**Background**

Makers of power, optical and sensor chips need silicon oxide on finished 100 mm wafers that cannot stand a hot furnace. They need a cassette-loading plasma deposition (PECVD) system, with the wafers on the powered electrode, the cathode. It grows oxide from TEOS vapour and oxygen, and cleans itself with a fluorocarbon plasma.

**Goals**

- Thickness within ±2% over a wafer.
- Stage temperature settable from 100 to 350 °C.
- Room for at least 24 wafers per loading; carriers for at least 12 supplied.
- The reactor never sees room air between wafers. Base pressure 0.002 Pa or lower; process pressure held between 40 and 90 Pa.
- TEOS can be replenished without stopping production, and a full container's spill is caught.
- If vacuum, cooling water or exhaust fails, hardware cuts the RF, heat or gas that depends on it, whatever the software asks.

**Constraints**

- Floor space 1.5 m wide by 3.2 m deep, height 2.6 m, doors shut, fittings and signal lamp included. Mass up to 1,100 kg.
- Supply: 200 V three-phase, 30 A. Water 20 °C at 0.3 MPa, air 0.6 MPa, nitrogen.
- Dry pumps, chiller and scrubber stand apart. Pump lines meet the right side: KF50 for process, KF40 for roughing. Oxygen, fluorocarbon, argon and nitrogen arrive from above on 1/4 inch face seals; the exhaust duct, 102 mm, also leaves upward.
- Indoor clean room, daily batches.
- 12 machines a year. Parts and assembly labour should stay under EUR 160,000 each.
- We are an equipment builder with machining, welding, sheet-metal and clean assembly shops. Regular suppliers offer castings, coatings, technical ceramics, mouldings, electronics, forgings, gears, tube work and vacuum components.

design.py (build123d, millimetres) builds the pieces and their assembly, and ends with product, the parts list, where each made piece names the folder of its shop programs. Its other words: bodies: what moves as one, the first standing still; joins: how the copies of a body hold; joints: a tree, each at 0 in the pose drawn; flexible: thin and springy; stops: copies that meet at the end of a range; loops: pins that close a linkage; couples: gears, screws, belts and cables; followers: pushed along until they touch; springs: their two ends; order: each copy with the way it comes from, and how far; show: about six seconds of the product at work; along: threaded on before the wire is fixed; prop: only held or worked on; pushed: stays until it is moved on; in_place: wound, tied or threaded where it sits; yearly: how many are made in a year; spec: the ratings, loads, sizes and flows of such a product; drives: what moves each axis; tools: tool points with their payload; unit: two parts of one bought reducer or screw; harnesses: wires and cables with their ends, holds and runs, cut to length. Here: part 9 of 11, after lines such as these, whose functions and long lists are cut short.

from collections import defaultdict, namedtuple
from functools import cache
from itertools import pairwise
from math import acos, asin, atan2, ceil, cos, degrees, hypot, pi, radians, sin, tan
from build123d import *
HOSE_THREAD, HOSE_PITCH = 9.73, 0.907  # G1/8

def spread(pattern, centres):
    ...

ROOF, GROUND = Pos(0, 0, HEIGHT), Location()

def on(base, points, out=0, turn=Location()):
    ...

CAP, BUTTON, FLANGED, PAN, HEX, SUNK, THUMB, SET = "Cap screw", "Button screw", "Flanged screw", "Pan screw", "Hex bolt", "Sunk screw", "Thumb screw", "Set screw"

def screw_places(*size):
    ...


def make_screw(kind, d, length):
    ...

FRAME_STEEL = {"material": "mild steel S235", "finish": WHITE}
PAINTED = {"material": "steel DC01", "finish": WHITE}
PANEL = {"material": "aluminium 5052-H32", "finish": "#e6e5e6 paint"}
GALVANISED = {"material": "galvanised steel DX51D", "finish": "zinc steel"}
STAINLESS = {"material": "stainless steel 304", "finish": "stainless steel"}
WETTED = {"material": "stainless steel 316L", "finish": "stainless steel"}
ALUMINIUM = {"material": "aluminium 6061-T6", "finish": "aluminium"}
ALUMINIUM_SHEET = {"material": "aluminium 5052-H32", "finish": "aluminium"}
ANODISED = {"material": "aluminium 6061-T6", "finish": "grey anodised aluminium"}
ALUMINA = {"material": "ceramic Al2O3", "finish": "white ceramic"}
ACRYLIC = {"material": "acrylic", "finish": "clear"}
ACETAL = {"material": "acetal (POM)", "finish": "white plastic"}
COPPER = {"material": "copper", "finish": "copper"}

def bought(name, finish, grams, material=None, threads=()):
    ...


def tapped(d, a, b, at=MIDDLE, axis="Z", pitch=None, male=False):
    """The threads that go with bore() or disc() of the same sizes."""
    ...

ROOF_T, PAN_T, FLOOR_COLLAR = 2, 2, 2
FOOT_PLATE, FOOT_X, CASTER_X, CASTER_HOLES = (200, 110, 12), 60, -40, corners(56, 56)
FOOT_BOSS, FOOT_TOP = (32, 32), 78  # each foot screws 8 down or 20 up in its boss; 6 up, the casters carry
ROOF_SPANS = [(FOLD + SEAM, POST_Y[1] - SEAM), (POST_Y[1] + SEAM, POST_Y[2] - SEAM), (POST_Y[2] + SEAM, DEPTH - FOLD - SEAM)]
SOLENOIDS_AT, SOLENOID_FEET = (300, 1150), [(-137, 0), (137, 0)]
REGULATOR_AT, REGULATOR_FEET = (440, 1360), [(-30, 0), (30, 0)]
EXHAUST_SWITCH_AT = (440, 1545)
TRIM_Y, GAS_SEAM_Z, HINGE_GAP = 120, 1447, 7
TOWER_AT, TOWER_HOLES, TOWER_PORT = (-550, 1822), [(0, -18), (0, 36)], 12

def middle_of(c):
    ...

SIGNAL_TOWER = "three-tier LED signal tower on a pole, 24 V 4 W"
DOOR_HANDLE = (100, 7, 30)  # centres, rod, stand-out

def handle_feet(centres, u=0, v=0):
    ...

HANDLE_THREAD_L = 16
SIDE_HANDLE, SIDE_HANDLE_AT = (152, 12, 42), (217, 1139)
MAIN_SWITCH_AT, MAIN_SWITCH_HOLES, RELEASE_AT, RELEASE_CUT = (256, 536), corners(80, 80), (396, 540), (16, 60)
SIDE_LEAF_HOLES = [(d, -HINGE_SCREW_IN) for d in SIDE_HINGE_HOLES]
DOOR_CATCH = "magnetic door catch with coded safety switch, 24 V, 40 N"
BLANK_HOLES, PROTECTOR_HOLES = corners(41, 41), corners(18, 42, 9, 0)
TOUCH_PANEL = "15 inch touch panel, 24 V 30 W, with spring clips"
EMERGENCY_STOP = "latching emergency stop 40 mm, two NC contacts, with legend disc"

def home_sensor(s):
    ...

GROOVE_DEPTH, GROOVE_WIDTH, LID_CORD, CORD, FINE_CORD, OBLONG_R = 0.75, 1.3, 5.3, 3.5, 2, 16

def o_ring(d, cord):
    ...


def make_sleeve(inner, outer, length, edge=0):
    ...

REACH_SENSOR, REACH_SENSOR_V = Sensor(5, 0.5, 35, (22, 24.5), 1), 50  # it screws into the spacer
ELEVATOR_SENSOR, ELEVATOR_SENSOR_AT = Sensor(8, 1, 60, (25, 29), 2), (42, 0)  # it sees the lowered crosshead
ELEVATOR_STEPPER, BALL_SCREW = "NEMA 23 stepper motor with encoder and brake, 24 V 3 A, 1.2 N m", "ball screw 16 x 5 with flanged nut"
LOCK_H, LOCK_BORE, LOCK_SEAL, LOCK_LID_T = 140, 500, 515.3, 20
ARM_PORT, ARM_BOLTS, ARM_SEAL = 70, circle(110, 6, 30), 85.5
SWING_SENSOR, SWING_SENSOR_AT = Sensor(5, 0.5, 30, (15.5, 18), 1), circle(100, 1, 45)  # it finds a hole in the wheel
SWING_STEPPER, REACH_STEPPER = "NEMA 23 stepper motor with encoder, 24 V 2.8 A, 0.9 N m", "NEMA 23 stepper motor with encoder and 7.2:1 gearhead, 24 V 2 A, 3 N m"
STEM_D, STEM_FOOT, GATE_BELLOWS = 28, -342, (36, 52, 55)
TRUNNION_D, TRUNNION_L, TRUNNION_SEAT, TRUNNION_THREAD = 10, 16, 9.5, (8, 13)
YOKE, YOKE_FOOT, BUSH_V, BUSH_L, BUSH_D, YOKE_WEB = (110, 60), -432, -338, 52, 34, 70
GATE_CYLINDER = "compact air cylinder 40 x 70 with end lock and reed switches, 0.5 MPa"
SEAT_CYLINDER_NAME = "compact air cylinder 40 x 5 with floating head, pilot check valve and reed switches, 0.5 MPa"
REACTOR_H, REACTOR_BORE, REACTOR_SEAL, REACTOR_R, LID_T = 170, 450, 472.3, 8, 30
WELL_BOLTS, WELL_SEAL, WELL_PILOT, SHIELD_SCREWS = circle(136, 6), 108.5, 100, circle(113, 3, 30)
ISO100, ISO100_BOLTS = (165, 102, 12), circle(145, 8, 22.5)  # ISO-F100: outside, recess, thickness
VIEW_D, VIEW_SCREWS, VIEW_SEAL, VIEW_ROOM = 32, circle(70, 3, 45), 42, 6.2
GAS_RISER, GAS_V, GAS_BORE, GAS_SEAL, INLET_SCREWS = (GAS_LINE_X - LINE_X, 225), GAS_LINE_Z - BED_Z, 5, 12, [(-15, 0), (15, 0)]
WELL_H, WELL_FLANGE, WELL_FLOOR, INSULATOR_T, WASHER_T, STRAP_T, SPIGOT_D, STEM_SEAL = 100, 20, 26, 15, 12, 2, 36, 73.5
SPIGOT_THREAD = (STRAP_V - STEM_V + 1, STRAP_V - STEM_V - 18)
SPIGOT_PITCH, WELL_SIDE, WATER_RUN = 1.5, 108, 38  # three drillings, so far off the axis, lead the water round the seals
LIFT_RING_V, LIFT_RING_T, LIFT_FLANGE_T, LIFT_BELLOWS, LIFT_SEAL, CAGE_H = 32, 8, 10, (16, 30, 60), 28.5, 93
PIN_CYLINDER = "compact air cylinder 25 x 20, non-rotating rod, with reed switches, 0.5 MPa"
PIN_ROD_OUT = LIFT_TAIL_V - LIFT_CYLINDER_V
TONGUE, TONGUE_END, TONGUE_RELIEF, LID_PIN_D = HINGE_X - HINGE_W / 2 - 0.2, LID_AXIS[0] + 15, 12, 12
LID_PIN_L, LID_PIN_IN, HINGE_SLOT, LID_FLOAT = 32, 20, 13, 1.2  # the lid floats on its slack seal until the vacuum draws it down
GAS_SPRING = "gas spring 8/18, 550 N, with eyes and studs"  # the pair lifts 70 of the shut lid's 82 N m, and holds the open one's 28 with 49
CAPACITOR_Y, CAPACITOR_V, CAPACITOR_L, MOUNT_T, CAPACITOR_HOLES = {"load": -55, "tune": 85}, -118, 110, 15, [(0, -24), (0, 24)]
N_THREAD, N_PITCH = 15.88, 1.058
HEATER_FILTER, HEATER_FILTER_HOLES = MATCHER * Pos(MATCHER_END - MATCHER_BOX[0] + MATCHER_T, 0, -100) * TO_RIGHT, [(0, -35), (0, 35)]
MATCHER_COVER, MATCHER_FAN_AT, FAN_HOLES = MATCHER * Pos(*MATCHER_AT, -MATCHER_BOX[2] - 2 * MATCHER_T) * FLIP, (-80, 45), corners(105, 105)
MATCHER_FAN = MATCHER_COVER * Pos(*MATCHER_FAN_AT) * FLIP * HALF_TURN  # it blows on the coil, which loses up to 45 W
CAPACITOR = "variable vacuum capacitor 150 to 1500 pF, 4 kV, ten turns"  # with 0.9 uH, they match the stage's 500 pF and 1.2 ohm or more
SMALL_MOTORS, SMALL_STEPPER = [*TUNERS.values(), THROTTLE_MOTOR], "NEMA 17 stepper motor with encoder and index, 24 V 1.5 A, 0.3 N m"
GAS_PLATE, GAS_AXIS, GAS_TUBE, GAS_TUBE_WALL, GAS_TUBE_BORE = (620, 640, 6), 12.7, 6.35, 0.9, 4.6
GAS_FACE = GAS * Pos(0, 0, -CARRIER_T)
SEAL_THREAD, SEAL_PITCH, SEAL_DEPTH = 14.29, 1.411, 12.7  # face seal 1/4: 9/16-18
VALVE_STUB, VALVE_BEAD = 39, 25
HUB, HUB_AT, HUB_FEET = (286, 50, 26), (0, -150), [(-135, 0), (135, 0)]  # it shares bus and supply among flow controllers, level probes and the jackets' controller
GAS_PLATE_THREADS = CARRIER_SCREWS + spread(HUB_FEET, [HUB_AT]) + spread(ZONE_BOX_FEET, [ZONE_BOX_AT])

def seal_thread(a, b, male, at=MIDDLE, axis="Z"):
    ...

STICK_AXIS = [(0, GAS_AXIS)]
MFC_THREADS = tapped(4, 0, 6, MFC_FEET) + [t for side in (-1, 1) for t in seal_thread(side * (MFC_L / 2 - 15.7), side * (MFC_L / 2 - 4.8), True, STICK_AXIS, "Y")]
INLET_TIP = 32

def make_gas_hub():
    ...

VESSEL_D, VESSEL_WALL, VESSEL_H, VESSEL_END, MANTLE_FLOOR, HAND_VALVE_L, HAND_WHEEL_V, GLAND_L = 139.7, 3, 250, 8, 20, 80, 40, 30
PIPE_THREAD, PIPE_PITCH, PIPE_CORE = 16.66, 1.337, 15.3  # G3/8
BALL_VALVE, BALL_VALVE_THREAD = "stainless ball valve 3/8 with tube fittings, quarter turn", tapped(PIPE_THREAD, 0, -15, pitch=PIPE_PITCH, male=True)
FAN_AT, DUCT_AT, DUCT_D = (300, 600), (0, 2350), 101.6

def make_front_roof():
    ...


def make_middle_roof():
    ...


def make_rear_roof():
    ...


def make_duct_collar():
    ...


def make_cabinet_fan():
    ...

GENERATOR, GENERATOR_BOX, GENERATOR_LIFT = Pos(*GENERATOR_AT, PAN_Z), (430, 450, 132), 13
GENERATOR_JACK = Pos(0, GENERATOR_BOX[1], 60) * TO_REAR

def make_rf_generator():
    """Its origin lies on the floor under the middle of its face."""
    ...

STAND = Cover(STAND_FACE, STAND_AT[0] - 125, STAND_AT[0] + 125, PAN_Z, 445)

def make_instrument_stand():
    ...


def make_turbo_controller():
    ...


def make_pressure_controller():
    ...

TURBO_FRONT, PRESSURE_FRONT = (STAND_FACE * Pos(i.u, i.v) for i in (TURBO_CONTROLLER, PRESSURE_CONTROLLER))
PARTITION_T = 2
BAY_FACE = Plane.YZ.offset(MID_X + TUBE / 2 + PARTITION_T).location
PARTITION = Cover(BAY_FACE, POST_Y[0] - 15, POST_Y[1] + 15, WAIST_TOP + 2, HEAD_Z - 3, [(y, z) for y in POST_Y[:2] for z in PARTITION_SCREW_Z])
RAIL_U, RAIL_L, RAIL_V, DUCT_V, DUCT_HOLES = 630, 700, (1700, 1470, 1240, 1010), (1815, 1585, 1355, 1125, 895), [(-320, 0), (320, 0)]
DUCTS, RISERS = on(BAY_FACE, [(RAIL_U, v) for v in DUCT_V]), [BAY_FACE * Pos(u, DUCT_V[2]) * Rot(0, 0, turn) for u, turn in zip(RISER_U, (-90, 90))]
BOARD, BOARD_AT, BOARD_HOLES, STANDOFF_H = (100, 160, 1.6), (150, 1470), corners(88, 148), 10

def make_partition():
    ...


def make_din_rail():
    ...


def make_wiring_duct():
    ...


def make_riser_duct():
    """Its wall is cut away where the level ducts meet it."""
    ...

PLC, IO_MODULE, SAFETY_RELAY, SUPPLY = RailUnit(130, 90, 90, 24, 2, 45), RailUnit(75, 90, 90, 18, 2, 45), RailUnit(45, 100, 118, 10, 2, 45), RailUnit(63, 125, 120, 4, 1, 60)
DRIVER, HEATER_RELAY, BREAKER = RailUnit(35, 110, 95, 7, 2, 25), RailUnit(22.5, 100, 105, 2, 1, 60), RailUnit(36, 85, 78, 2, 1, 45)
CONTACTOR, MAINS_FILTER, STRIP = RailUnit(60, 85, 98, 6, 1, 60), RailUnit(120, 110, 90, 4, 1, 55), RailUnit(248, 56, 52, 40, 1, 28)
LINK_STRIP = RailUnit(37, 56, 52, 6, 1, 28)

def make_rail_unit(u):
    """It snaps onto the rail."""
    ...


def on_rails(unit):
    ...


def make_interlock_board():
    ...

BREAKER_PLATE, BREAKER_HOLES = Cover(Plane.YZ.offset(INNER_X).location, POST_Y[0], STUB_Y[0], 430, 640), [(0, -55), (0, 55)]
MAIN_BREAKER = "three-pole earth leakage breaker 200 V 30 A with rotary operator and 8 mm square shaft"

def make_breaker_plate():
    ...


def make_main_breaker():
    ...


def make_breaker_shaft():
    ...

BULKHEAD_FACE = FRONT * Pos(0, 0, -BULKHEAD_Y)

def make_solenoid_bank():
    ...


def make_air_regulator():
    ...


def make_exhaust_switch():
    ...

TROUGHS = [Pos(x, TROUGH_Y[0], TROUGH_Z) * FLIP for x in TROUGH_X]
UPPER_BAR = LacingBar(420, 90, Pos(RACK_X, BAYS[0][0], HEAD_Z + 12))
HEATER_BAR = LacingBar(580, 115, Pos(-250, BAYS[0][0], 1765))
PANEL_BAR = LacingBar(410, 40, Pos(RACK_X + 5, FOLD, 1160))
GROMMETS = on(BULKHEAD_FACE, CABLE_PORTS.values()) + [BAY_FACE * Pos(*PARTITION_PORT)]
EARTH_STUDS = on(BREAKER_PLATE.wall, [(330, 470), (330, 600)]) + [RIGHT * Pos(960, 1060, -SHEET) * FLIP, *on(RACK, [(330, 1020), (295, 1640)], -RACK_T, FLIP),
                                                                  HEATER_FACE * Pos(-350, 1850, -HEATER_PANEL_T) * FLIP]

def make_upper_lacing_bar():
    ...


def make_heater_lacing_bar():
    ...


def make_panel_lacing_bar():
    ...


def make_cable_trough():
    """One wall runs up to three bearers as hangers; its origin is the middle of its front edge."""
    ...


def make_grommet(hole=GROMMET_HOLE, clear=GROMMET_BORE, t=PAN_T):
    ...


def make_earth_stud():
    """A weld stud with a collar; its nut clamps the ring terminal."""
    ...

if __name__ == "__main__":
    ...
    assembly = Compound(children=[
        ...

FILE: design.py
        ROOF * Pos(0, ROOF_SPANS[0][0]) * make_front_roof(),  # Front roof-1
        ROOF * Pos(0, ROOF_SPANS[1][0]) * make_middle_roof(),  # Middle roof-1
        ROOF * Pos(0, ROOF_SPANS[2][0]) * make_rear_roof(),  # Rear roof-1
        ROOF * Pos(*DUCT_AT) * make_duct_collar(),  # Duct collar-1
        *[at * make_cabinet_fan() for at in (ROOF * Pos(*FAN_AT, -ROOF_T), MATCHER_FAN)],  # Cabinet fan
        GENERATOR * make_rf_generator(),  # RF generator-1
        middle_of(STAND) * make_instrument_stand(),  # Instrument stand-1
        TURBO_FRONT * make_turbo_controller(),  # Turbo controller-1
        PRESSURE_FRONT * make_pressure_controller(),  # Pressure controller-1
        middle_of(PARTITION) * make_partition(),  # Partition-1
        *[at * make_din_rail() for at in on(BAY_FACE, [(RAIL_U, v) for v in RAIL_V])],  # DIN rail
        *[at * make_wiring_duct() for at in DUCTS],  # Wiring duct
        *[at * make_riser_duct() for at in RISERS],  # Riser duct
        *[at * make_cable_trough() for at in TROUGHS],  # Cable trough
        UPPER_BAR.at * make_upper_lacing_bar(),  # Upper lacing bar-1
        HEATER_BAR.at * make_heater_lacing_bar(),  # Heater lacing bar-1
        PANEL_BAR.at * make_panel_lacing_bar(),  # Panel lacing bar-1
        *[at * make_grommet() for at in GROMMETS],  # Grommet
        *[at * make_earth_stud() for at in EARTH_STUDS],  # Earth stud
        GAS_FACE * Pos(*HUB_AT) * make_gas_hub(),  # Gas hub-1
        *[at * make_rail_unit(PLC) for at in on_rails(PLC)],  # PLC
        *[at * make_rail_unit(IO_MODULE) for at in on_rails(IO_MODULE)],  # IO module
        *[at * make_rail_unit(SAFETY_RELAY) for at in on_rails(SAFETY_RELAY)],  # Safety relay
        *[at * make_rail_unit(SUPPLY) for at in on_rails(SUPPLY)],  # Power supply
        *[at * make_rail_unit(DRIVER) for at in on_rails(DRIVER)],  # Stepper driver
        *[at * make_rail_unit(HEATER_RELAY) for at in on_rails(HEATER_RELAY)],  # Heater relay
        *[at * make_rail_unit(BREAKER) for at in on_rails(BREAKER)],  # Branch breaker
        *[at * make_rail_unit(CONTACTOR) for at in on_rails(CONTACTOR)],  # Contactor
        *[at * make_rail_unit(MAINS_FILTER) for at in on_rails(MAINS_FILTER)],  # Mains filter
        *[at * make_rail_unit(STRIP) for at in on_rails(STRIP)],  # Terminal strip
        *[at * make_rail_unit(LINK_STRIP) for at in on_rails(LINK_STRIP)],  # Link strip
        BAY_FACE * Pos(*BOARD_AT, STANDOFF_H - PARTITION_T) * make_interlock_board(),  # Interlock board-1
        *[at * make_sleeve(3, 4.2, STANDOFF_H) for at in on(BAY_FACE * Pos(*BOARD_AT), BOARD_HOLES, -PARTITION_T)],  # Board standoff
        middle_of(BREAKER_PLATE) * make_breaker_plate(),  # Breaker plate-1
        BREAKER_PLATE.wall * Pos(*MAIN_SWITCH_AT) * make_main_breaker(),  # Main breaker-1
        BREAKER_PLATE.wall * Pos(*MAIN_SWITCH_AT) * make_breaker_shaft(),  # Breaker shaft-1
        BULKHEAD_FACE * Pos(*SOLENOIDS_AT) * make_solenoid_bank(),  # Solenoid bank-1
        BULKHEAD_FACE * Pos(*REGULATOR_AT) * make_air_regulator(),  # Air regulator-1
        BULKHEAD_FACE * Pos(*EXHAUST_SWITCH_AT) * make_exhaust_switch(),  # Exhaust switch-1
        *[at * make_screw(BUTTON, 3, 8) for at in screw_places(BUTTON, 3, 8)],  # Button screw M3x8
        *[at * make_screw(BUTTON, 3, 12) for at in screw_places(BUTTON, 3, 12)],  # Button screw M3x12
        *[at * make_screw(BUTTON, 4, 8) for at in screw_places(BUTTON, 4, 8)],  # Button screw M4x8
        *[at * make_screw(CAP, 3, 70) for at in screw_places(CAP, 3, 70)],  # Cap screw M3x70
        *[at * make_screw(CAP, 4, 10) for at in screw_places(CAP, 4, 10)],  # Cap screw M4x10
        *[at * make_screw(CAP, 4, 25) for at in screw_places(CAP, 4, 25)],  # Cap screw M4x25
        *[at * make_screw(CAP, 5, 16) for at in screw_places(CAP, 5, 16)],  # Cap screw M5x16
        *[at * make_screw(CAP, 5, 30) for at in screw_places(CAP, 5, 30)],  # Cap screw M5x30
        *[at * make_screw(CAP, 5, 50) for at in screw_places(CAP, 5, 50)],  # Cap screw M5x50
        *[at * make_screw(CAP, 5, 80) for at in screw_places(CAP, 5, 80)],  # Cap screw M5x80
        *[at * make_screw(CAP, 5, 110) for at in screw_places(CAP, 5, 110)],  # Cap screw M5x110
        *[at * make_screw(CAP, 6, 12) for at in screw_places(CAP, 6, 12)],  # Cap screw M6x12
        *[at * make_screw(CAP, 6, 20) for at in screw_places(CAP, 6, 20)],  # Cap screw M6x20
        *[at * make_screw(CAP, 6, 30) for at in screw_places(CAP, 6, 30)],  # Cap screw M6x30
        *[at * make_screw(CAP, 10, 80) for at in screw_places(CAP, 10, 80)],  # Cap screw M10x80
        *[at * make_screw(FLANGED, 5, 6) for at in screw_places(FLANGED, 5, 6)],  # Flanged screw M5x6
        *[at * make_screw(HEX, 8, 30) for at in screw_places(HEX, 8, 30)],  # Hex bolt M8x30
        *[at * make_screw(PAN, 3, 6) for at in screw_places(PAN, 3, 6)],  # Pan screw M3x6
        *[at * make_screw(PAN, 4, 10) for at in screw_places(PAN, 4, 10)],  # Pan screw M4x10
        *[at * make_screw(PAN, 5, 10) for at in screw_places(PAN, 5, 10)],  # Pan screw M5x10
        *[at * make_screw(SET, 5, 8) for at in screw_places(SET, 5, 8)],  # Set screw M5x8
        *[at * make_screw(SUNK, 3, 30) for at in screw_places(SUNK, 3, 30)],  # Sunk screw M3x30
        *[at * make_screw(SUNK, 4, 16) for at in screw_places(SUNK, 4, 16)],  # Sunk screw M4x16
        *[at * make_screw(SUNK, 6, 20) for at in screw_places(SUNK, 6, 20)],  # Sunk screw M6x20
        *[at * make_screw(THUMB, 5, 12) for at in screw_places(THUMB, 5, 12)],  # Thumb screw M5x12
    ])

product = {
    "name": "Cathode-coupled PECVD system",
    "yearly": 12,
    "pieces": {
        "Long rail": {"folder": "long_rail", **FRAME_STEEL},
        "Cross rail": {"folder": "cross_rail", **FRAME_STEEL},
        "Head rail": {"folder": "head_rail", **FRAME_STEEL},
        "Bearer": {"folder": "bearer", **FRAME_STEEL},
        "Bed pad": {"folder": "bed_pad", **FRAME_STEEL},
        "Catch rail": {"folder": "catch_rail", **FRAME_STEEL},
        "Middle waist rail": {"folder": "middle_waist_rail", **FRAME_STEEL},
        "Deck rail": {"folder": "deck_rail", **FRAME_STEEL},
        "Post": {"folder": "post", **FRAME_STEEL},
        "Rack post": {"folder": "rack_post", **FRAME_STEEL},
        "Mullion": {"folder": "mullion", **FRAME_STEEL},
        "Partition post": {"folder": "partition_post", **FRAME_STEEL},
        "Short tube": {"folder": "short_tube", **FRAME_STEEL},
        "Foot plate": {"folder": "foot_plate", **FRAME_STEEL, "threads": tapped(6, 0, FOOT_PLATE[2], spread(CASTER_HOLES, [(CASTER_X, 0)]))},
        "Foot boss": {"folder": "foot_boss", **FRAME_STEEL, "threads": tapped(16, 0, FOOT_BOSS[1])},
        "Front floor": {"folder": "front_floor", **PAINTED},
        "Middle floor": {"folder": "middle_floor", **PAINTED},
        "Rear floor": {"folder": "rear_floor", **PAINTED},
        "Bulkhead": {"folder": "bulkhead", **FRAME_STEEL},
        "Levelling foot": bought("levelling foot M16 x 50, 10 kN", "stainless steel", 390, "stainless steel 304", tapped(16, 28, FOOT_TOP, male=True)),
        "Foot nut": {"bought": "ISO4035 M16"},
        "Caster fork": bought("low heavy-duty swivel caster 50 mm, 400 kg", "zinc steel", 450),
        "Caster wheel": bought("low heavy-duty swivel caster 50 mm, 400 kg", "black plastic", 80),
        "Upper skin": {"folder": "upper_skin", **STAINLESS},
        "Lower skin": {"folder": "lower_skin", **STAINLESS},
        "Reactor cover": {"folder": "reactor_cover", **PAINTED},
        "Power cover": {"folder": "power_cover", **PAINTED},
        "Roughing cover": {"folder": "roughing_cover", **PAINTED},
        "Exhaust cover": {"folder": "exhaust_cover", **PAINTED},
        "Utility cover": {"folder": "utility_cover", **PAINTED},
        "Gas cover": {"folder": "gas_cover", **PAINTED},
        "Gas top cover": {"folder": "gas_top_cover", **PAINTED},
        "Left upper cover": {"folder": "left_upper_cover", **PAINTED},
        "Left lower cover": {"folder": "left_lower_cover", **PAINTED},
        "Left gas cover": {"folder": "left_gas_cover", **PAINTED},
        "Rear cover": {"folder": "rear_cover", **PAINTED},
        "Header": {"folder": "header", **STAINLESS},
        "Corner trim": {"folder": "corner_trim", **STAINLESS},
        "Side trim": {"folder": "side_trim", **STAINLESS},
        "Cover boss": {"folder": "cover_boss", **STAINLESS},
        "Recessed pull": bought("snap-in recessed pull 80 x 60", "#c3c9d6 plastic", 22, "ABS"),
        "Heater pane": {"folder": "heater_pane", **ACRYLIC},
        "Heater window frame": {"folder": "heater_window_frame", **STAINLESS},
        "Pump pane": {"folder": "pump_pane", **ACRYLIC},
        "Pump window frame": {"folder": "pump_window_frame", **STAINLESS},
        "Generator pane": {"folder": "generator_pane", **ACRYLIC},
        "Generator window frame": {"folder": "generator_window_frame", **STAINLESS},
        "Clinch nut": {"bought": "CLINCH M5", "material": "stainless steel 17-4PH", "finish": "stainless steel"},  # hardened, for stainless sheet
        "Name plate": {"folder": "name_plate", **PANEL},
        "Port blank": {"folder": "port_blank", **PAINTED},
        "Tower plate": {"folder": "tower_plate", **STAINLESS, "finish": "polished stainless steel"},
        "Tower grommet": bought(f"snap-in cable grommet for a {TOWER_PORT} mm hole", "black rubber", 1, "rubber EPDM"),
        "Tower bracket": {"folder": "tower_bracket", **ALUMINIUM, "finish": "#f0f0f4 paint"},
        "Tower pole": bought(SIGNAL_TOWER, "aluminium", 270),
        "Green lens": bought(SIGNAL_TOWER, "#0c8a62 plastic", 40),
        "Amber lens": bought(SIGNAL_TOWER, "#e2582a plastic", 40),
        "Red lens": bought(SIGNAL_TOWER, "#a82a26 plastic", 40),
        "Door pane": {"folder": "door_pane", **ACRYLIC, "finish": "#4a4c55 clear"},
        "Hinge strip": {"folder": "hinge_strip", **STAINLESS},
        "Handle strip": {"folder": "handle_strip", **STAINLESS},
        "Door backing": {"folder": "door_backing", **STAINLESS, "material": "stainless steel 430"},
        "Door handle": bought("bow handle 100 x 30, M4", "chrome", 45, "stainless steel 304", tapped(4, 0, HANDLE_THREAD_L, handle_feet(DOOR_HANDLE[0]))),
        "Door hinge": bought("stainless butt hinge 72 x 32", "stainless steel", 20),
        "Door hinge leaf": bought("stainless butt hinge 72 x 32", "stainless steel", 15),
        "Side door": {"folder": "side_door", **PAINTED},
        "Door rib": {"folder": "door_rib", **PAINTED},
        "Side handle": bought("bow handle 152 x 42, M4", "chrome", 180, "stainless steel 304", tapped(4, 0, HANDLE_THREAD_L, handle_feet(SIDE_HANDLE[0]))),
        "Side hinge": bought("corner hinge 95 mm, 120 degrees", "black paint", 70, "zinc"),
        "Side hinge leaf": bought("corner hinge 95 mm, 120 degrees", "black paint", 55, "zinc", tapped(4, -HINGE_GAP, 0, SIDE_LEAF_HOLES, "X")),
        "Side door catch": bought(DOOR_CATCH, "light grey plastic", 60),
        "Switch plate": {"folder": "switch_plate", **PAINTED},
        "Main switch base": bought("door-coupled rotary breaker handle", "black plastic", 120),
        "Main switch knob": bought("door-coupled rotary breaker handle", "black plastic", 70),
        "Door release": bought("snap-in door interlock release", "dark grey plastic", 20, "PA6"),
        "Rating plate": {"folder": "rating_plate", **ALUMINIUM_SHEET, "finish": "#8c9a9e paint"},
        "Upper panel": {"folder": "upper_panel", **PANEL},
        "Heater panel": {"folder": "heater_panel", **PANEL},
        "Operator panel": {"folder": "operator_panel", **PANEL},
        "Rack strip": {"folder": "rack_strip", **PANEL},
        "Blank panel": {"folder": "blank_panel", **STAINLESS},
        "Panel tab": {"folder": "panel_tab", **STAINLESS},
        "Keeper plate": {"folder": "keeper_plate", **STAINLESS},
        "Temperature controller": bought("temperature controller 48 x 48, 24 V 3 W, with panel clip", "#3c4250 plastic", 140, "PC"),
        "Blanking plate": {"folder": "blanking_plate", **PANEL, "finish": "#f0eff2 paint"},
        "Circuit protector": bought("two-pole toggle circuit protector 250 V 10 A", "light grey plastic", 110, threads=tapped(3, 0, -6, PROTECTOR_HOLES)),
        "Green button": bought("snap-in lit push button 30 x 30, green, 24 V", "#12805a plastic", 25, "PC"),
        "Red button": bought("snap-in lit push button 30 x 30, red, 24 V", "#dc4530 plastic", 25, "PC"),
        "White button": bought("snap-in lit push button 30 x 30, white, 24 V", "#dfe3f2 plastic", 25, "PC"),
        "On button": bought("snap-in lit push button 24 x 20, green, 24 V", "#6fb5b4 plastic", 15, "PC"),
        "Off button": bought("snap-in lit push button 24 x 20 with break contact, red, 24 V", "#a8453c plastic", 15, "PC"),
        "Hole plug": bought("snap-in hole plug 25", "black plastic", 3, "PA6"),
        "Touch panel": bought(TOUCH_PANEL, "#d5d8e0 plastic", 3200, "PC"),
        "Touch screen": bought(TOUCH_PANEL, "#b9c4ee plastic", 90),
        "Sounder": bought("snap-in panel sounder 80 x 80, 24 V 3 W", "black plastic", 180, "ABS"),
        "Hour meter": bought("hour meter 48 x 24, 24 V, with panel clip", "#4c4e5c plastic", 60, "ABS"),
        "Stop switch": bought(EMERGENCY_STOP, "#f2cf3c plastic", 55, threads=tapped(22, 0, -14, pitch=1, male=True)),
        "Stop button": bought(EMERGENCY_STOP, "#d0342c plastic", 20),
        "Stop nut": bought("switch ring nut M22 x 1", "black plastic", 4, threads=tapped(22, 0, 5, pitch=1)),
        "Stop guard": {"folder": "stop_guard", **ALUMINIUM},
        "Key plate": {"folder": "key_plate", **PAINTED},
        "Key pocket": {"folder": "key_pocket", **PAINTED},
        "Key switch": bought("key selector switch 22 mm, 24 V, with key", "chrome", 70, threads=tapped(22, 0, -12, pitch=1, male=True)),
        "Key flap": {"folder": "key_flap", **ACRYLIC},
        "Flap packer": {"folder": "flap_packer", **ACRYLIC},
        "Flap hinge": bought("stainless friction hinge 30 x 32", "stainless steel", 8),
        "Flap hinge leaf": bought("stainless friction hinge 30 x 32", "stainless steel", 6),
        "Panel hinge": bought("stainless butt hinge 50 x 32", "chrome", 14),
        "Panel hinge leaf": bought("stainless butt hinge 50 x 32", "chrome", 10),
        "Deck": {"folder": "deck", **ANODISED},
        "Bay side": {"folder": "bay_side", **STAINLESS},
        "Bay back": {"folder": "bay_back", **STAINLESS},
        "Bay ceiling": {"folder": "bay_ceiling", **STAINLESS},
        "Filter unit": bought("HEPA fan filter unit 400 x 260, 24 V 25 W", "aluminium", 4500),
        "Catch plate": {"folder": "catch_plate", **FRAME_STEEL},
        "Loading door catch": bought(DOOR_CATCH.replace("40 N", "20 N"), "light grey plastic", 60),
        "Elevator table": {"folder": "elevator_table", **ALUMINIUM},
        "Cassette guide": {"folder": "cassette_guide", **ACETAL},
        "Cassette pin": {"bought": "ISO2338 8x20"},
        "Guide shaft": {"folder": "guide_shaft", "material": "hardened shaft steel", "finish": "chrome"},
        "Ball bushing": bought("long flanged linear ball bushing 20 x 32 x 80, sealed", "steel", 260),
        "Elevator buffer": {"folder": "elevator_buffer", **ACETAL},
        "Crosshead": {"folder": "crosshead", **ALUMINIUM},
        "Ball nut": bought(BALL_SCREW, "steel", 190),
        "Ball screw": bought(BALL_SCREW, "steel", 410, threads=tapped(12, -16, -26, pitch=1, male=True)),
        "Screw lock nut": {"bought": "ISO4035 M12x1"},
        "Inner ring 6001": {"bought": "BEARING 6001"},
        "Outer ring 6001": {"bought": "BEARING 6001"},
        "Pillar": {"folder": "pillar", **ALUMINIUM},
        "Motor plate": {"folder": "motor_plate", **ALUMINIUM},
        "Bearing cap": {"folder": "bearing_cap", **STAINLESS},
        "Elevator sensor": home_sensor(ELEVATOR_SENSOR),
        "Elevator motor": bought(ELEVATOR_STEPPER, "black paint", 1700),
        "Elevator motor shaft": bought(ELEVATOR_STEPPER, "steel", 17),
        "Cassette plate": {"folder": "cassette_plate", **ALUMINIUM},
        "Cassette comb": {"folder": "cassette_comb", **ALUMINIUM},
        "Cassette stop": {"folder": "cassette_stop", **ALUMINIUM},
        "Lock body": {"folder": "lock_body", **ALUMINIUM},
        "Lock lid": {"folder": "lock_lid", **ALUMINIUM},
        "Lock lid seal": o_ring(LOCK_SEAL, LID_CORD),
        "Seal plate": {"folder": "seal_plate", **ALUMINIUM},
        "Seal plate ring": o_ring(ARM_SEAL, CORD),
        "Swing seal": bought("vacuum shaft seal 40 x 52 x 7", "black rubber", 10, "rubber FKM"),
        "Reach seal": bought("vacuum shaft seal 15 x 24 x 7", "black rubber", 4, "rubber FKM"),
        "Arm housing": {"folder": "arm_housing", **ALUMINIUM},
        "Swing plate": {"folder": "swing_plate", **STAINLESS},
        "Swing sensor": home_sensor(SWING_SENSOR),
        "Bearing spacer": {"folder": "bearing_spacer", **ALUMINIUM},
        "Swing circlip": {**bought("circlip DIN 471 40 x 1.75", "stainless steel", 6, "stainless spring steel 301"), "flexible": True},
        "Inner ring 6008": {"bought": "BEARING 6008"},
        "Outer ring 6008": {"bought": "BEARING 6008"},
        "Swing shaft": {"folder": "swing_shaft", **STAINLESS},
        "Swing wheel": {"folder": "swing_wheel", "material": "steel C45", "finish": "blackened steel"},
        "Swing pinion": {"folder": "swing_pinion", "material": "steel C45", "finish": "blackened steel"},
        "Swing motor": bought(SWING_STEPPER, "black paint", 750),
        "Swing motor shaft": bought(SWING_STEPPER, "steel", 17),
        "Reach motor": bought(REACH_STEPPER, "black paint", 1400),
        "Reach motor shaft": bought(REACH_STEPPER, "steel", 17),
        "Motor spacer": {"folder": "motor_spacer", **ALUMINIUM},
        "Coupling": bought("clamp coupling 30 x 35, bores 8 and 12", "aluminium", 55),
        "Inner ring 6802": {"bought": "BEARING 6802"},
        "Outer ring 6802": {"bought": "BEARING 6802"},
        "Reach shaft": {"folder": "reach_shaft", **STAINLESS},
        "Reach circlip": {**bought("circlip DIN 471 15 x 1", "stainless steel", 1, "stainless spring steel 301"), "flexible": True},
        "Reach sensor": home_sensor(REACH_SENSOR),
        "Turntable": {"folder": "turntable", **ALUMINIUM},
        "Drive arm": {"folder": "drive_arm", **ALUMINIUM},
        "Idler arm": {"folder": "idler_arm", **ALUMINIUM},
        "Elbow link": {"folder": "elbow_link", **STAINLESS},
        "Forearm": {"folder": "forearm", **ALUMINIUM},
        "Elbow gear": {"folder": "elbow_gear", **STAINLESS},
        "Pivot pin": {"folder": "pivot_pin", **STAINLESS},
        "Elbow pin": {"folder": "elbow_pin", **STAINLESS},
        "Elbow spacer": {"folder": "elbow_spacer", **STAINLESS},
        "Inner ring 6800": {"bought": "BEARING 6800"},
        "Outer ring 6800": {"bought": "BEARING 6800"},
        "Wrist": {"folder": "wrist", **ALUMINIUM},
        "Blade": {"folder": "blade", **ANODISED},
        "Tray": {"folder": "tray", **ANODISED},
        "Wafer": {**bought("silicon wafer 100 mm", "#565a74 plastic", 10, "crystal silicon"), "prop": True},
        "Gate housing": {"folder": "gate_housing", **ALUMINIUM},
        "Gate roof": {"folder": "gate_roof", **ALUMINIUM},
        "Gate face seal": bought("O-ring 263 x 3.5", "black rubber", 14, "rubber FKM"),
        "Gate bonnet": {"folder": "gate_bonnet", **WETTED},
        "Bonnet seal": bought("O-ring 277 x 3.5", "black rubber", 15, "rubber FKM"),
        "Gate plate": {"folder": "gate_plate", **ALUMINIUM},
        "Gate seal": bought("moulded bonded door seal for a 50 x 336 slit valve, 362 x 62, 60 Shore A", "black rubber", 14, "rubber FKM"),
        "Gate stem": {"folder": "gate_stem", **WETTED},
        "Gate bellows": {"folder": "gate_bellows", **WETTED},
        "Gate hanger": {"folder": "gate_hanger", **STAINLESS},
        "Gate yoke": {"folder": "gate_yoke", **ANODISED},
        "Stem bush": {"folder": "stem_bush", "material": "bronze CuSn12", "finish": "bronze"},
        "Trunnion": bought("shoulder screw ISO 7379 10 x 16, M8", "blackened steel", 24, "alloy steel 42CrMo4", tapped(TRUNNION_THREAD[0], 0, -TRUNNION_THREAD[1], male=True)),
        "Gate cylinder": bought(GATE_CYLINDER, "aluminium", 520),
        "Gate rod": bought(GATE_CYLINDER, "chrome", 210, threads=tapped(10, STEM_FOOT - YOKE_FOOT, STEM_FOOT - YOKE_FOOT + 10, male=True)),
        "Seat cylinder": bought(SEAT_CYLINDER_NAME, "aluminium", 190),
        "Seat rod": bought(SEAT_CYLINDER_NAME, "chrome", 80),
        "Reactor body": {"folder": "reactor_body", **ALUMINIUM},
        "Reactor lid seal": o_ring(REACTOR_SEAL, LID_CORD),
        "Gas seal": o_ring(GAS_SEAL, FINE_CORD),
        "Liner": {"folder": "liner", **ANODISED},
        "Viewport seal": o_ring(VIEW_SEAL, FINE_CORD),
        "Viewport glass": bought("quartz window 55 x 6 with RF mesh", "clear", 31, "quartz glass"),
        "Viewport ring": {"folder": "viewport_ring", **ALUMINIUM},
        "Lid switch": bought("flat inductive safety switch with lead, 24 V, to 150 C", "black plastic", 30),
        "Stage plate": {"folder": "stage_plate", **WETTED},
        "Stage heater": bought("sheathed heating element 200 V 1500 W with control and limit thermocouples", "stainless steel", 450),
        "Stage base": {"folder": "stage_base", **WETTED},
        "Stage stem": {"folder": "stage_stem", **WETTED, "threads": tapped(SPIGOT_D, *SPIGOT_THREAD, pitch=SPIGOT_PITCH, male=True)},
        "Stem well": {"folder": "stem_well", **ALUMINIUM},
        "Well seal": o_ring(WELL_SEAL, CORD),
        "Port plug": bought("sealing plug G1/8", "stainless steel", 7, "stainless steel 316", tapped(HOSE_THREAD, 0, -7, pitch=HOSE_PITCH, male=True)),
        "Stem seal": o_ring(STEM_SEAL, CORD),
        "Stem insulator": {"folder": "stem_insulator", **ALUMINA},
        "Insulating washer": {"folder": "insulating_washer", **ALUMINA},
        "Stem nut": {"folder": "stem_nut", "material": "brass C360", "finish": "brass", "threads": tapped(SPIGOT_D, 0, 12, pitch=SPIGOT_PITCH)},
        "Shield": {"folder": "shield", **ANODISED},
        "Edge ring": {"folder": "edge_ring", **ALUMINA},
        "Lift ring": {"folder": "lift_ring", **ANODISED},
        "Lift pin": {"folder": "lift_pin", **ALUMINA},
        "Lift rod": {"folder": "lift_rod", **WETTED},
        "Lift flange": {"folder": "lift_flange", **WETTED},
        "Lift seal": o_ring(LIFT_SEAL, CORD),
        "Lift bellows": {"folder": "lift_bellows", **WETTED},
        "Lift cage": {"folder": "lift_cage", **ANODISED},
        "Pin cylinder": bought(PIN_CYLINDER, "aluminium", 160),
        "Pin cylinder rod": bought(PIN_CYLINDER, "chrome", 60, threads=tapped(6, PIN_ROD_OUT, PIN_ROD_OUT + 10, male=True)),
        "Reactor lid": {"folder": "reactor_lid", **ALUMINIUM},
        "Lid plug": {"folder": "lid_plug", **ALUMINIUM},
        "Showerhead": {"folder": "showerhead", **ANODISED},
        "Baffle": {"folder": "baffle", **ANODISED},
        "Lid heater": bought("mica heating plate 300 mm, 200 V 600 W with two thermocouples and thermal fuse", "stainless steel", 1600),
        "Lid guard": {"folder": "lid_guard", **STAINLESS},
        "Guard spacer": {"folder": "guard_spacer", **STAINLESS},
        "Lid handle": bought("heat-insulated bow handle 100 x 30, M4", "black plastic", 30, threads=tapped(4, 0, HANDLE_THREAD_L, handle_feet(DOOR_HANDLE[0]))),
        "Lid hinge": {"folder": "lid_hinge", **ANODISED},
        "Lid pin": {"bought": f"ISO2338 {LID_PIN_D}x{LID_PIN_L}"},
        "Strut tube": bought(GAS_SPRING, "black paint", 110),
        "Strut rod": bought(GAS_SPRING, "chrome", 90),
        "Strut stud": bought(GAS_SPRING, "zinc steel", 14, threads=tapped(6, 0, -12, male=True)),
        "Matcher case": {"folder": "matcher_case", **ALUMINIUM_SHEET},
        "Matcher cover": {"folder": "matcher_cover", **ALUMINIUM_SHEET},
        "Load mount": {"folder": "load_mount", **ALUMINIUM},
        "Tune mount": {"folder": "tune_mount", "material": "PEEK", "finish": "#b8a888 plastic"},
        "Capacitor": bought(CAPACITOR, "copper", 900, threads=tapped(4, 0, 8, CAPACITOR_HOLES) + tapped(6, CAPACITOR_L, CAPACITOR_L - 12)),

        "Capacitor shaft": bought(CAPACITOR, "stainless steel", 9),
        "Insulating shaft": {"folder": "insulating_shaft", "material": "PEEK", "finish": "#b8a888 plastic"},
        "Input strap": {"folder": "input_strap", **COPPER},
        "Output strap": {"folder": "output_strap", **COPPER},
        "Matching coil": {"folder": "matching_coil", **COPPER},
        "RF jack": bought("flanged N jack, 50 ohm", "nickel", 30, "brass C360", tapped(N_THREAD, 6, 18, pitch=N_PITCH, male=True)),
        "RF plug": bought("N plug for 10 mm coax, 50 ohm", "nickel", 40, "brass C360", tapped(N_THREAD, 9, 18, pitch=N_PITCH)),
        "Heater filter": bought("RF filter for heater and thermocouples with bias pick-off, 13.56 MHz, 250 V 10 A", "aluminium", 600, threads=tapped(4, 0, 8, HEATER_FILTER_HOLES)),
        "KF25 stub": {"folder": "kf25_stub", **ALUMINIUM},
        "KF50 stub": {"folder": "kf50_stub", **ALUMINIUM},
        "KF25 flange": {"folder": "kf25_flange", **WETTED},
        "KF40 flange": {"folder": "kf40_flange", **WETTED},
        "KF50 flange": {"folder": "kf50_flange", **WETTED},
        "KF40 blank": bought("KF40 blank cap", "stainless steel", 110, "stainless steel 304"),
        "KF50 blank": bought("KF50 blank cap", "stainless steel", 200, "stainless steel 304"),
        "KF25 ring": bought("KF25 centring ring with FKM O-ring", "black rubber", 6, "rubber FKM"),
        "KF25 clamp": bought("KF25 hinged clamp with wing nut", "aluminium", 45),
        "KF25 clamp jaw": bought("KF25 hinged clamp with wing nut", "aluminium", 30),
        "KF40 ring": bought("KF40 centring ring with FKM O-ring", "black rubber", 10, "rubber FKM"),
        "KF40 clamp": bought("KF40 hinged clamp with wing nut", "aluminium", 60),
        "KF40 clamp jaw": bought("KF40 hinged clamp with wing nut", "aluminium", 45),
        "KF50 ring": bought("KF50 centring ring with FKM O-ring", "black rubber", 12, "rubber FKM"),
        "KF50 clamp": bought("KF50 hinged clamp with wing nut", "aluminium", 95),
        "KF50 clamp jaw": bought("KF50 hinged clamp with wing nut", "aluminium", 80),
        "Roughing valve": bought("pneumatic bellows angle valve KF25, spring closed", "aluminium", 450, "aluminium 6061-T6"),
        "Process valve": bought("pneumatic bellows angle valve KF50, spring closed", "aluminium", 1600, "aluminium 6061-T6"),
        "Turbo valve": bought("pneumatic bellows angle valve ISO-F100, spring closed", "aluminium", 7500, "aluminium 6061-T6"),
        "ISO100 ring": bought("ISO100 centring ring with FKM O-ring and outer ring", "aluminium", 55),
        "Turbo pump": bought("water-cooled turbomolecular pump 200 l/s, ISO-F100, 300 W", "stainless steel", 9000, threads=tapped(8, 0, -ISO100[2], ISO100_BOLTS)),
        "Pirani gauge": bought("Pirani gauge with atmosphere switch KF25, 24 V 1 W", "dark grey plastic", 160),
        "Vent valve": bought("nitrogen vent valve with diffuser KF25, 24 V 3 W", "aluminium", 220),
        "Manometer": bought("heated capacitance manometer 1.3 kPa KF25, 24 V 15 W", "stainless steel", 800),
        "Ion gauge": bought("wide-range cold cathode gauge KF25, 24 V 2 W", "dark grey paint", 650),
        "Throttle body": {"folder": "throttle_body", **ANODISED},
        "Throttle shaft": {"folder": "throttle_shaft", **WETTED},
        "Throttle vane": {"folder": "throttle_vane", **WETTED},
        "Throttle seal": o_ring(7.1, 1.5),
        "Inner ring 686": {"bought": "BEARING 686"},
        "Outer ring 686": {"bought": "BEARING 686"},
        "Throttle clip": {"bought": "DIN6799 5", "flexible": True},
        "Small motor": bought(SMALL_STEPPER, "black paint", 300),
        "Small motor shaft": bought(SMALL_STEPPER, "steel", 5),
        "Small motor spacer": {"folder": "small_motor_spacer", **ALUMINIUM},
        "Small coupling": bought("clamp coupling 18 x 22, bores 5 and 6", "aluminium", 12),
        "Process pipe": {"folder": "process_pipe", **WETTED},
        "Roughing manifold": {"folder": "roughing_manifold", **WETTED},
        "Manifold cap": {"folder": "manifold_cap", **WETTED},
        "Roughing riser": {"folder": "roughing_riser", **WETTED},
        "Foreline riser": {"folder": "foreline_riser", **WETTED},
        "Riser bellows": bought("formed vacuum bellows with 25.4 weld ends and tie rods, 120 long, ply 0.15", "stainless steel", 220, "stainless steel 316L"),
        "Process bellows": bought("formed vacuum bellows with 50.8 weld ends and tie rods, 150 long, ply 0.15", "stainless steel", 390, "stainless steel 316L"),
        "Roughing port plate": {"folder": "roughing_port_plate", **STAINLESS},
        "Process port plate": {"folder": "process_port_plate", **STAINLESS},
        "Gas plate": {"folder": "gas_plate", **ALUMINIUM_SHEET, "threads": tapped(4, -GAS_PLATE[2], 0, GAS_PLATE_THREADS)},
        "Controller carrier": {"folder": "controller_carrier", "material": "G10 laminate", "finish": "#a9b48a plastic"},
        "Header spacer": {"folder": "header_spacer", "material": "PEEK", "finish": "#b8a888 plastic"},
        "Gas header": {"folder": "gas_header", **WETTED},
        "Header plug": {"folder": "header_plug", **WETTED},
        "Gas valve": bought("pneumatic diaphragm valve 1/4, spring closed, tube stub and female face seal", "stainless steel", 300, "stainless steel 316L", seal_thread(VALVE_BEAD, VALVE_BEAD + SEAL_DEPTH, False, STICK_AXIS, "Y")),
        "Gas flow controller": bought("mass flow controller 1000 sccm, 1/4 face seals, 24 V 4 W", "stainless steel", 900, "stainless steel 316L", MFC_THREADS),
        "Vapour flow controller": bought("heated vapour mass flow controller 50 sccm, 1/4 face seals, 24 V 30 W", "stainless steel", 1000, "stainless steel 316L", MFC_THREADS),
        "Supply tube": {"folder": "supply_tube", **WETTED},
        "Gas inlet": bought("face seal 1/4 male bulkhead fitting with tube stub", "stainless steel", 50, "stainless steel 316L", seal_thread(0, INLET_TIP - 4.8, True)),
        "Inlet nut": bought("bulkhead nut 9/16-18", "stainless steel", 6, "stainless steel 316", seal_thread(0, 5, False)),
        "Delivery tube": {"folder": "delivery_tube", **WETTED},
        "Line heater": bought("push-on silicone heating sleeve for 1/4 tube, 200 V 40 W with two thermocouples and thermal fuse", "#b5502e rubber", 60, "silicone"),
        "Inlet block": {"folder": "inlet_block", **WETTED},
        "Drip tray": {"folder": "drip_tray", **STAINLESS},
        "Tray cleat": {"folder": "tray_cleat", **STAINLESS},
        "Heating mantle": bought("heating mantle for a 140 mm vessel, 200 V 200 W with two thermocouples and thermal fuse", "aluminium", 2200),
        "Vessel bottom": {"folder": "vessel_bottom", **WETTED},
        "Vessel shell": {"folder": "vessel_shell", **WETTED},
        "Vessel head": {"folder": "vessel_head", **WETTED},
        "Vessel valve": bought("manual diaphragm valve 1/4, weld stub and male face seal", "stainless steel", 280, "stainless steel 316L", seal_thread(HAND_VALVE_L - 15.7, HAND_VALVE_L - 4.8, True)),
        "Level sensor": bought("weld-in level and temperature probe, 24 V", "stainless steel", 220, "stainless steel 316L"),
        "Seal gland": bought("face seal 1/4 gland with female nut and gasket", "stainless steel", 32, "stainless steel 316L", seal_thread(0, -SEAL_DEPTH, False)),
        "Filler cap": bought("face seal 1/4 cap with gasket", "stainless steel", 32, "stainless steel 316L", seal_thread(0, -SEAL_DEPTH, False)),
        "Vapour tube": {"folder": "vapour_tube", **WETTED},
        "Vapour jacket": bought("slit silicone foam heating jacket for a 1/4 line with valves, 200 V 120 W with thermocouple and thermal fuse", "#b5502e rubber", 300, "silicone"),
        "Header jacket": bought("slit silicone foam heating jacket for a 25 mm manifold, 200 V 150 W with thermocouple and thermal fuse", "#b5502e rubber", 280, "silicone"),
        "Jacket controller": bought("sealed three-zone heating jacket controller with solid-state outputs and fieldbus, 200 V 3 x 1 A", "light grey paint", 600),
        "Water plate": {"folder": "water_plate", **STAINLESS},
        "Utility plate": {"folder": "utility_plate", **FRAME_STEEL},
        "Water valve": bought(BALL_VALVE, "stainless steel", 380, "stainless steel 316", BALL_VALVE_THREAD),
        "Air valve": bought(BALL_VALVE, "stainless steel", 290, "stainless steel 316", BALL_VALVE_THREAD),
        "Valve handle": bought(BALL_VALVE, "black plastic", 35),
        "Water manifold": {"folder": "water_manifold", **STAINLESS},
        "Flow switch": bought("calorimetric water flow switch G1/8, 24 V 1 W", "stainless steel", 90, "stainless steel 316", tapped(HOSE_THREAD, 0, -6, pitch=HOSE_PITCH, male=True)),
        "Hose socket": bought("female push-in fitting G3/8 for 6 mm hose", "nickel", 35, threads=tapped(PIPE_THREAD, 0, 14, pitch=PIPE_PITCH)),
        "Hose fitting": bought("push-in fitting G1/8", "nickel", 14, threads=tapped(HOSE_THREAD, 0, -7, pitch=HOSE_PITCH, male=True)),
        "Cable gland": bought("cable gland M32 x 1.5", "black plastic", 40, "PA6", tapped(32, 0, -12, pitch=1.5, male=True)),
        "Gland nut": bought("gland lock nut M32 x 1.5", "black plastic", 6, "PA6", tapped(32, 0, 7, pitch=1.5)),
        "Front roof": {"folder": "front_roof", **PAINTED},
        "Middle roof": {"folder": "middle_roof", **PAINTED},
        "Rear roof": {"folder": "rear_roof", **PAINTED},
        "Duct collar": {"folder": "duct_collar", **FRAME_STEEL},
        "Cabinet fan": bought("fan 120 x 38, 24 V 6 W", "black plastic", 260, threads=tapped(4, 0, -10, FAN_HOLES)),
        "RF generator": bought("water-cooled RF generator 13.56 MHz 1 kW, 200 V 2000 W", "#b4b9c4 paint", 22000,
                               threads=tapped(N_THREAD, GENERATOR_BOX[1] + 6, GENERATOR_BOX[1] + 18, [(0, GENERATOR_JACK.position.Z)], "Y", N_PITCH, True)),
        "Instrument stand": {"folder": "instrument_stand", **PAINTED, "finish": "#8d979a paint"},
        "Turbo controller": bought("turbo pump controller, 200 V 350 W", "#cdd0d2 paint", 2600),
        "Pressure controller": bought("adaptive pressure controller with stepper output, 24 V 40 W", "#2c2c38 paint", 1800),
        "Partition": {"folder": "partition", **GALVANISED},
        "DIN rail": bought("DIN rail 35 x 7.5, 700 long", "zinc steel", 260, "galvanised steel DX51D"),
        "Wiring duct": bought("slotted wiring duct 60 x 100 with lid, 700 long", "grey plastic", 330, "PVC"),
        "Riser duct": bought("slotted wiring duct 60 x 100 with lid, 980 long", "grey plastic", 400, "PVC"),
        "Cable trough": {"folder": "cable_trough", **PAINTED},
        "Upper lacing bar": {"folder": "upper_lacing_bar", **FRAME_STEEL},
        "Heater lacing bar": {"folder": "heater_lacing_bar", **FRAME_STEEL},
        "Panel lacing bar": {"folder": "panel_lacing_bar", **PANEL},
        "Grommet": bought("snap-in cable grommet for a 40 mm hole", "black rubber", 6, "rubber EPDM"),
        "Earth stud": bought("earth weld stud M6 with collar and lock nut, of its sheet's metal", "zinc steel", 10),
        "Gas hub": bought("fieldbus hub with nine fused M12 ports, 24 V 2 W", "black plastic", 440),
        "PLC": bought("PLC with Ethernet and pulse outputs, 24 V 15 W", "dark grey plastic", 600, "PC"),
        "IO module": bought("PLC module, 48 digital and 4 analogue points with sensor supply, 24 V 3 W", "dark grey plastic", 220, "PC"),
        "Safety relay": bought("two-channel safety relay with two zones, two enable inputs and status outputs, 24 V 3 W", "yellow plastic", 200, "PC"),
        "Power supply": bought("rail power supply 200 V to 24 V 480 W", "aluminium", 1000),
        "Stepper driver": bought("closed-loop stepper driver 24 V 3 A", "black plastic", 250, "PC"),
        "Heater relay": bought("solid-state relay with heat sink, 240 V 15 A", "black plastic", 240, "PC"),
        "Branch breaker": bought("two-pole circuit breaker 250 V 16 A", "white plastic", 230, "PA6"),
        "Contactor": bought("four-pole contactor 32 A with mirror contact, coil 24 V 2.4 W with suppressor", "light grey plastic", 520, "PA6"),
        "Mains filter": bought("three-phase mains filter 250 V 30 A", "aluminium", 1100),
        "Terminal strip": bought("terminal strip, 40 ways to 6 mm2 with bridges, fuse and earth terminals", "grey plastic", 380, "PA6"),
        "Link strip": bought("terminal strip, 6 ways to 2.5 mm2", "grey plastic", 55, "PA6"),
        "Interlock board": {"folder": "interlock_board", "material": "FR4", "finish": "green plastic"},
        "Board standoff": {"bought": "STANDOFF M3x10"},
        "Breaker plate": {"folder": "breaker_plate", **FRAME_STEEL},
        "Main breaker": bought(MAIN_BREAKER, "black plastic", 900),
        "Breaker shaft": bought(MAIN_BREAKER, "zinc steel", 50),
        "Solenoid bank": bought("solenoid valve manifold, 22 stations, five of them closed-centre behind a dump valve, 27 coils, 24 V 0.4 W each", "light grey plastic", 1650),
        "Air regulator": bought("filter regulator 0.5 MPa with dial and pressure switch", "light grey paint", 380),
        "Exhaust switch": bought("differential pressure gauge with switch for the cabinet exhaust, 24 V", "black plastic", 220),
